Subject: Gear shaft bearing for dozer gear cases

Hello,

We supply spares to workshops that rebuild crawler dozer gear cases. We need a single-row cylindrical roller bearing without an inner ring, for the floating end of a gear shaft. Expect 20,000 a year.

The housing bore is 120 mm, H7 to K7, with a seat 29 mm wide and a shoulder fillet of up to R2. Outside sizes must follow ISO 15 series 03 and ISO 492 normal class, and nothing may stand out past the 29 mm. The rollers run directly on our hardened, ground shaft. Its plain track is 69.90 mm in diameter and 35 mm long, centred on the seat, with a lead-in of 15 degrees by 3 mm. The bearing must still turn freely in the tightest bore.

The working load is 15 kN radial at 1,500 rpm, and we want 10,000 hours by ISO 281. Shocks reach 110 kN and must stay within the ISO 76 static rating. Top speed is 3,000 rpm. The shaft grows up to 1 mm lengthwise and can tilt by 3 minutes of arc. There is no thrust load. The bearing runs in the case's gear oil at up to 120 °C, and the case has its own seals.

Fitters draw the shaft in the field, often alone and in dirt. The bearing has to arrive as one unit and stay one when the shaft is out, and the shaft must go back in without special tools.

We are aiming at a works cost of €15 or less. Production will be at a bearing plant. Two limits there: its lathe blades cut straight in and can't reach behind a shoulder, and its strip dies can cut and bend but can't squeeze metal thinner.

Please send us a proposal.

Regards,
Purchasing, gear case spares

The designer's answer:

**What the gear case fixes**

The housing and shaft leave a radial space of (120 − 69.90)/2 = 25.05 mm, 29 mm wide. Rollers, outer raceway and whatever spaces the rollers must fit in it.

- Life: 10,000 h at 1,500 rpm is 900 million turns. At 15 kN this needs a dynamic rating of 15 × 900^0.3 = 115 kN.
- Shock: 110 kN. The roller under the load takes about five times an even share, so 5 × 110/13 = 42 kN with 13 rollers.
- The shaft slides lengthwise on its plain track, so the outer ring alone must locate the rollers.

**1. Thirteen rollers, 18.5 by 18.5 mm**

With 16 by 16 mm rollers and the same gaps, 14 fit, but the rating is only about 107 kN, or some 7,700 h. A 20 mm roller would thin the ring's wall to 5.0 mm for rating that nobody asked for.

At 18.5 mm, the diameter under the rollers is 69.95 mm, the pitch diameter 88.45 and the raceway 106.95. The ring's wall is 6.5 mm. Thirteen rollers stand 2.67 mm apart. Fourteen would leave 1.18 mm, and after 0.4 mm of play a spacer would be only 0.8 mm thick.

The roller's corners take 1.1 mm at each end, so the track is 16.3 mm long. ISO 281 gives 1.1 × 88.5 × 16.3^(7/9) × 13^(3/4) × 18.5^(29/27) = 134 kN. ISO 76 gives 44 × (1 − 18.5/88.45) × 13 × 16.3 × 18.5 = 136 kN. Both assume a shaft track of 58 HRC or more, to be asked of the buyer. I will publish 128 kN static once the crown is settled.

**2. Rollers that stay in when the shaft is drawn**

A full set without a cage is the cheapest. Fourteen rollers fit, but when 13 bunch together they leave a 32 mm opening, and the last one falls out. At 3,000 rpm neighbours would also rub at about 13 m/s. So there must be a cage.

- A one-piece brass cage starts as a blank of about half a kilogram, with 13 pockets to machine. That works against the €15.
- A nylon cage would age in gear oil at 120 °C.
- Two washers joined by 13 bars, all from soft steel strip, weigh about 0.11 kg and need only press work, tumbling and staking. I choose this.

**3. Bars that are wider than the gap they stand in**

A plain 2.27 mm bar would leave 0.4 mm of play, but let each roller drop 0.84 mm. That closes the opening to 68.3 mm, no wider than the tip of the shaft's lead-in. So the bar is 3 mm wide, more than the 2.67 mm gap, with hollow flanks of 9.45 mm radius around the roller centres. The waist is 2.27 mm and a roller has 0.4 mm of play in its pocket. The pocket's mouth toward the shaft is 16.4 mm, against a roller of 18.5.

With the cage centred, a roller drops 0.42 mm. The free opening is then 69.95 − 0.83 = 69.1 mm. The shaft's tip is 69.90 − 2 × 3 × tan 15° = 68.3 mm, so it enters and lifts the rollers.

The bars are 9.3 mm deep and sit 0.55 mm outward of their tenons. A bar put in back to front stands 1.0 mm into the cage ring's bore and fouls the plug of the staking fixture. That matters, because the hollows aren't central and a reversed bar would pinch rollers.

**4. Ribs guide the rollers, and the cage floats**

The outer ring is a channel with two integral ribs 18.56 mm apart, which gives the rollers 0.06 mm of end play. The ribs are 2.7 mm high and meet the roller's flat end over about 1.3 mm.

The cage rings are 99.4 mm outside, 1.1 mm clear of the rib bore all round. The cage rides on the rollers and can float about 0.43 mm, so it doesn't reach the ribs. Its rings stand 18.9 mm apart, 0.4 mm more than a roller's length.

**5. A raceway corner that a straight blade can cut**

A grinding wheel can't make a sharp corner between raceway and rib. The usual cure is an undercut slanted behind the rib, which this plant's blades can't reach. So each undercut is purely radial: R0.5, 0.25 mm deep, 0.15 mm short of the finished rib face. The wheel's R0.8 corner leaves a small ledge there, which the roller's corner clears. The raceway between the undercuts is 16.39 mm wide, just enough for the 16.3 mm track.

**6. Crowned roller ends for a bent shaft**

The middle 8.5 mm of a roller is a true cylinder. From there the surface falls away by 0.05 mm over 3.9 mm at each end. A tilt of 3 minutes moves the track's end by 8.15 × 0.00087 = 0.007 mm, well inside that.

**Making**

- **Outer ring**, 100Cr6: turned from annealed bearing tube, 130 by 100 mm, in two chuckings. Through-hardened to 60 to 62 HRC, then ground with 0.15 mm of stock a face. The 101.6 mm rib bore leaves 0.8 mm a side to clean up the tube.
- **Rollers**, 100Cr6, 260,000 a year: cropped from wire, cold-headed, tumbled, hardened to 62 HRC, then ground on the ends and centreless. The rounded corners stay as headed.
- **Cage rings**, DC01, 40,000 a year: a plain washer is blanked from 1.5 mm strip. A second die coins the head seats and then pierces all 13 slots in one stroke, so their pitch holds. One part serves both sides.
- **Crossbars**, DC01, 260,000 a year: an oversize slug is blanked from 3 mm strip, then coined and trimmed in a second tool, since the strip dies can't squeeze. They stay soft for staking.
- **Bought**: tube, wire, strip and preserving oil. All steel is bare and oiled.

**Assembly**

1. Wash everything and pick 13 rollers of one size group.
2. Stand the 13 bars in the rear cage ring, around the fixture's plug, and stake their rear tenons.
3. Lay the outer ring flat, feed the rollers outward between the ribs and hold them there with a dummy shaft.
4. Slide the open cage in along the axis, with each bar between two rollers.
5. Lay the front cage ring over the tenons and stake them one at a time with an orbital riveter. I estimate 2 kN for this. A straight blow would need about 10 kN, and the bar squashes at about 8; to be tested.
6. Gauge the diameter under the rollers, check free turning and retention, oil and wrap.

**Check against the brief**

| Target | Verdict |
|---|---|
| 120 by 29 mm, ISO 15 and ISO 492 | Met at nominal sizes, with ISO 492 tolerances to be held in grinding; the cage is 22.5 mm wide and stays 3 mm inside each face |
| Housing fillet R2 | Met; about 0.4 mm clear at mid-corner |
| Turns freely in the tightest bore | To be held by gauging every bearing: 0.05 mm of clearance at nominal sizes, less 0.025 in the tightest K7 bore; the rest must also cover the shaft's tolerance, which the buyer has to give, and any extra warmth in the shaft |
| 10,000 h at 15 kN | Not shown with the crown. ISO 281's formula gives (134/15)^(10/3) = 1,480 million turns, 16,400 h, but counts all 16.3 mm of track; the 8.5 mm cylinder alone would rate 81 kN of the 115 needed. To be worked out by ISO/TS 16281 for the shallower crown that the trade-offs call for |
| 110 kN shock | Met by ISO 76's formula: 136 kN; the crown's stress peak is still open, see the trade-offs |
| 3,000 rpm | To be tested |
| 1 mm shaft growth | Met; the 16.3 mm roller track stays on the 35 mm shaft track |
| 3 minutes of tilt | Met on geometry; life under tilt to be tested |
| 120 °C in gear oil | All steel; size stability to be tested |
| Stays one unit without the shaft | Met; the pocket's mouth is 16.4 mm against an 18.5 mm roller |
| Shaft refits without special tools | Met with the cage centred: a 68.3 mm tip in a 69.1 mm opening; to be tested with the axis level, where the opening hangs about 0.4 mm low |
| €15 works cost | Not costed, which must be done before release; served by the strip cage, headed rollers and tube stock |
| 20,000 a year | Served by press tools and heading |

**Trade-offs**

- The crown shifts load inward. At 128 kN I estimate a local peak of about 4,300 MPa on the shaft, above the 4,000 MPa behind ISO 76. At the 110 kN shock that scales to about 4,000, with nothing to spare. This one I don't accept yet: the 0.05 mm crown must get shallower, and a dent test must then confirm it.
- With the axis level, the cage sags as well, and the top roller can hang about 0.85 mm low. The fitter must let the shaft's tip find the opening. If it catches in the test, the pocket's 0.4 mm of play must shrink. A steep lead-in, from about 30 degrees, may tip the rollers and jam.
- The crossbar and the cage ring each need a second press tool.
- The staked cage can't be opened for repair.

design.py (build123d, millimetres) builds the pieces and their assembly, and ends with product, the parts list, where each made piece names the folder of its shop programs. Its other words: bodies: what moves as one, the first standing still; joins: how the copies of a body hold; joints: a tree, each at 0 in the pose drawn; couples: gears, screws, belts and cables; order: each copy with the way it comes from, and how far; show: about six seconds of the product at work; set: formed after fitting; part_of: the larger machine; yearly: how many are made in a year; spec: the ratings, loads, sizes and flows of such a product.

FILE: design.py
"""Single-row cylindrical roller bearing without inner ring, with a staked steel bar cage."""
from math import cos, radians, sin, tan

from build123d import *


# Rollers
COUNT = 13
UNDER_D = 69.95  # 0.05 of clearance on a hardened shaft track of 69.90, which enters by a lead-in of 15 degrees x 3
ROLLER_D = 18.5
ROLLER_CORNER, ROLLER_CORNER_R = 1.1, 3.5  # a rounded chamfer, left as headed
ROLLER_L = 18.5
CROWN_L, CROWN_DROP = 5, 0.05  # keeps the ends free of edge stress up to the static rating
STEP = 360 / COUNT
PITCH_R = (UNDER_D + ROLLER_D) / 2

# Outer ring
OUTSIDE_D = 120  # ISO 15 series 03, for a housing bore of 120 H7 to K7; M7 to P7 need a shaft track of 69.86
WIDTH = 29  # ISO 15 series 03
RING_CORNER, RING_CORNER_R = 2, 6  # a rounded chamfer that clears a housing fillet of R2
RIB_D, RIB_CHAMFER = 101.6, 0.6
RACE_D = UNDER_D + 2 * ROLLER_D
RACE_W = ROLLER_L + 0.06  # end play between the ribs
RIB_BREAK = 0.3  # on the guiding edge of each rib
GRIND = 0.15  # stock on each ground face
# Each undercut lies under the roller's corner and stays as turned. It is radial, as a straight blade can't cut
# behind a rib: the grinding wheel's round corner runs out of the rib's stock above the root
UNDERCUT_R, UNDERCUT_DEPTH, WHEEL_R = 0.5, 0.25, 0.8

# Cage rings: the rear one is like the front one
CAGE_OD, CAGE_ID = 99.4, 80.4
CAGE_T = 1.5
CAGE_EDGE_R = 0.4  # rolled over by the blanking die
STAKE_R = 44.4
DISH_D, DISH_SLOPE = 6.5, 5
DISH_DEPTH = DISH_D / 2 * tan(radians(DISH_SLOPE))
SLOT_L, SLOT_W, SLOT_R = 3.5, 2.4, 0.3  # keeps the bar from turning

# Crossbars: they only space the rollers, carry none of the shaft's load, and stay soft for staking
BAR_T = 3
BAR_INSET = 0.1  # from the bore of the cage rings
BAR_DEPTH = (CAGE_OD - CAGE_ID) / 2 - 2 * BAR_INSET  # the shoulders back the rings out to their rim
BAR_MIDDLE = (CAGE_OD + CAGE_ID) / 4 - STAKE_R  # off the tenons, so a bar put in back to front fouls the fixture's plug
BAR_L = ROLLER_L + 0.4  # between the shoulders
POCKET_D = ROLLER_D + 0.4  # hollow flanks hold the rollers in without a shaft
HEAD_D, HEAD_W, HEAD_EDGE = 4.5, 3.4, 0.2
HEAD_PROUD = 0.3  # above the cage ring


def bar_section(depth=BAR_DEPTH):
    """About the tenon's axis, with +x pointing away from the shaft."""
    half = radians(STEP / 2)
    with BuildSketch(mode=Mode.PRIVATE) as section:
        with Locations((BAR_MIDDLE, 0)):
            Rectangle(depth, BAR_T)
        with Locations(*[(PITCH_R * cos(half) - STAKE_R, side * PITCH_R * sin(half)) for side in (1, -1)]):
            Circle(POCKET_D / 2, mode=Mode.SUBTRACT)
    return section.sketch


def make_outer_ring():
    r, bore, face = OUTSIDE_D / 2, RIB_D / 2, WIDTH / 2
    with BuildPart() as ring:
        with BuildSketch(Plane.XZ) as section:
            with BuildLine():
                corner = RadiusArc((r - RING_CORNER, face), (r, face - RING_CORNER), RING_CORNER_R)
                Polyline(corner @ 1, (r, 0), (bore, 0), (bore, face), corner @ 0)
            make_face()
            mirror(about=Plane.XZ)
            chamfer(section.vertices().group_by(Axis.X)[0], RIB_CHAMFER)
            RectangleRounded(RACE_D, RACE_W, WHEEL_R, mode=Mode.SUBTRACT)
            chamfer(section.vertices().group_by(Axis.X)[0].sort_by(Axis.Y)[1:3], RIB_BREAK)
            with GridLocations(0, RACE_W - 2 * (GRIND + UNDERCUT_R), 1, 2):
                SlotOverall(RACE_D + 2 * UNDERCUT_DEPTH, 2 * UNDERCUT_R, mode=Mode.SUBTRACT)
        revolve(axis=Axis.Z)
    return ring.part


def make_roller():
    r, end = ROLLER_D / 2, ROLLER_L / 2
    with BuildPart() as roller:
        with BuildSketch(Plane.XZ):
            with BuildLine():
                middle = Line((r, 0), (r, end - CROWN_L))
                crown = TangentArc(middle @ 1, (r - CROWN_DROP, end - ROLLER_CORNER), tangent=(0, 1))
                corner = RadiusArc(crown @ 1, (r - ROLLER_CORNER, end), -ROLLER_CORNER_R)
                Polyline(corner @ 1, (0, end), (0, 0), middle @ 0)
            make_face()
            mirror(about=Plane.XZ)
        revolve(axis=Axis.Z)
    return roller.part


def make_cage_ring():
    """The face toward the rollers lies on z = 0."""
    with BuildPart() as ring:
        with BuildSketch():
            Circle(CAGE_OD / 2)
            Circle(CAGE_ID / 2, mode=Mode.SUBTRACT)
        extrude(amount=CAGE_T)
        fillet(ring.edges().group_by(Axis.Z)[-1], CAGE_EDGE_R)
        with BuildSketch(), PolarLocations(STAKE_R, COUNT):
            RectangleRounded(SLOT_L, SLOT_W, SLOT_R)
        extrude(amount=CAGE_T, mode=Mode.SUBTRACT)
        with PolarLocations(STAKE_R, COUNT), Locations((0, 0, CAGE_T - DISH_DEPTH / 2)):
            Cone(0, DISH_D / 2, DISH_DEPTH, mode=Mode.SUBTRACT)
    return ring.part


def make_crossbar():
    """As staked: the tenons fill their slots and the heads lie in the dishes."""
    face = BAR_L / 2 + CAGE_T
    seat, top = face - DISH_DEPTH, face + HEAD_PROUD
    rim = seat + HEAD_D / 2 * tan(radians(DISH_SLOPE))
    with BuildPart() as bar:
        with BuildSketch(Plane.XZ):  # head
            Polygon((0, seat), (HEAD_D / 2, rim), (HEAD_D / 2, top), (0, top), align=None)
        revolve(axis=Axis.Z)
        Box(HEAD_D, HEAD_W, 2 * top, mode=Mode.INTERSECT)
        chamfer(bar.faces().sort_by(Axis.Z)[-1].edges(), HEAD_EDGE)
        with BuildSketch(Plane.XY.offset(BAR_L / 2)):  # tenon
            RectangleRounded(SLOT_L, SLOT_W, SLOT_R)
        extrude(amount=CAGE_T)
        extrude(bar_section(), amount=BAR_L / 2)
        mirror(about=Plane.XY)
    return bar.part


MIDDLE = Location((0, 0, WIDTH / 2), (0, 0, 90))
ROLLER_PLACES = [MIDDLE * place for place in PolarLocations(PITCH_R, COUNT, STEP / 2)]
BAR_PLACES = [MIDDLE * place for place in PolarLocations(STAKE_R, COUNT)]

if __name__ == "__main__":
    roller, crossbar, cage_ring = make_roller(), make_crossbar(), make_cage_ring()
    assembly = Compound(children=[
        MIDDLE * make_outer_ring(),  # Outer ring-1
        *[place * roller for place in ROLLER_PLACES],  # Roller
        *[place * crossbar for place in BAR_PLACES],  # Crossbar
        MIDDLE * Location((0, 0, -BAR_L / 2), (180, 0, 0)) * cage_ring,  # Cage ring-1
        MIDDLE * Location((0, 0, BAR_L / 2)) * cage_ring,  # Cage ring-2
    ])

UP, DOWN = [0, 0, 1], [0, 0, -1]
ROLLERS = {f"Roller-{n}": place.position for n, place in enumerate(ROLLER_PLACES, 1)}
BARS = [f"Crossbar-{n}" for n in range(1, COUNT + 1)]
CAGE_RINGS = ["Cage ring-1", "Cage ring-2"]
ROLLING = {"friction": True, "planet": True}
STATIC_RATING = 128000  # N, radial, within the 136 kN of ISO 76; the roller under the load takes 5 times an even share
LOADED = "Roller-7"  # at -y

product = {
    "name": "Cylindrical roller bearing without inner ring",
    "yearly": 20000,
    "part_of": "crawler dozer gearbox",
    "pieces": {
        "Outer ring": {"folder": "outer_ring", "material": "bearing steel 100Cr6", "finish": "ground steel"},
        "Roller": {"folder": "roller", "material": "bearing steel 100Cr6", "finish": "ground steel"},
        "Cage ring": {"folder": "cage_ring", "material": "steel DC01", "finish": "steel"},
        "Crossbar": {"folder": "crossbar", "material": "steel DC01", "finish": "steel", "set": True},
    },
    "bodies": {"ring": ["Outer ring-1"], "cage": CAGE_RINGS + BARS, **{name.lower(): [name] for name in ROLLERS}},
    "joins": [[bar, ring, "stake"] for bar in BARS for ring in CAGE_RINGS],
    "joints": [
        {"name": "orbit", "type": "hinge", "on": "ring", "moves": "cage", "at": list(MIDDLE.position), "axis": UP},
        *[{"name": f"{name} spin", "type": "hinge", "on": "cage", "moves": name.lower(), "at": list(at), "axis": UP}
          for name, at in ROLLERS.items()],
    ],
    "couples": [
        {"follows": "orbit", "drive": f"{LOADED} spin", "between": ["Outer ring-1", LOADED], **ROLLING},
        *[{"follows": f"{name} spin", "drive": "orbit", "between": [name, "Outer ring-1"], **ROLLING}
          for name in ROLLERS if name != LOADED],
    ],
    "order": [
        {"put": ["Outer ring-1"]},
        *[{"put": [name], "path": [[-at.X / 2, -at.Y / 2, 0], [0, 0, WIDTH]]} for name, at in ROLLERS.items()],
        {"group": "open cage", "steps": [{"put": ["Cage ring-1"]}, {"put": BARS, "from": UP, "travel": WIDTH}]},
        {"put": ["@open cage"], "from": DOWN, "travel": WIDTH},
        {"put": ["Cage ring-2"], "from": UP, "travel": WIDTH},
    ],
    "show": [{"move": {f"{LOADED} spin": -round(360 * RACE_D / ROLLER_D)}, "seconds": 6, "steady": True}],
    "spec": {"size": [OUTSIDE_D, OUTSIDE_D, WIDTH], "grams": 1200,
             "loads": [{"on": LOADED, "newtons": round(5 * STATIC_RATING / COUNT), "way": [0, -1, 0]}]},
}
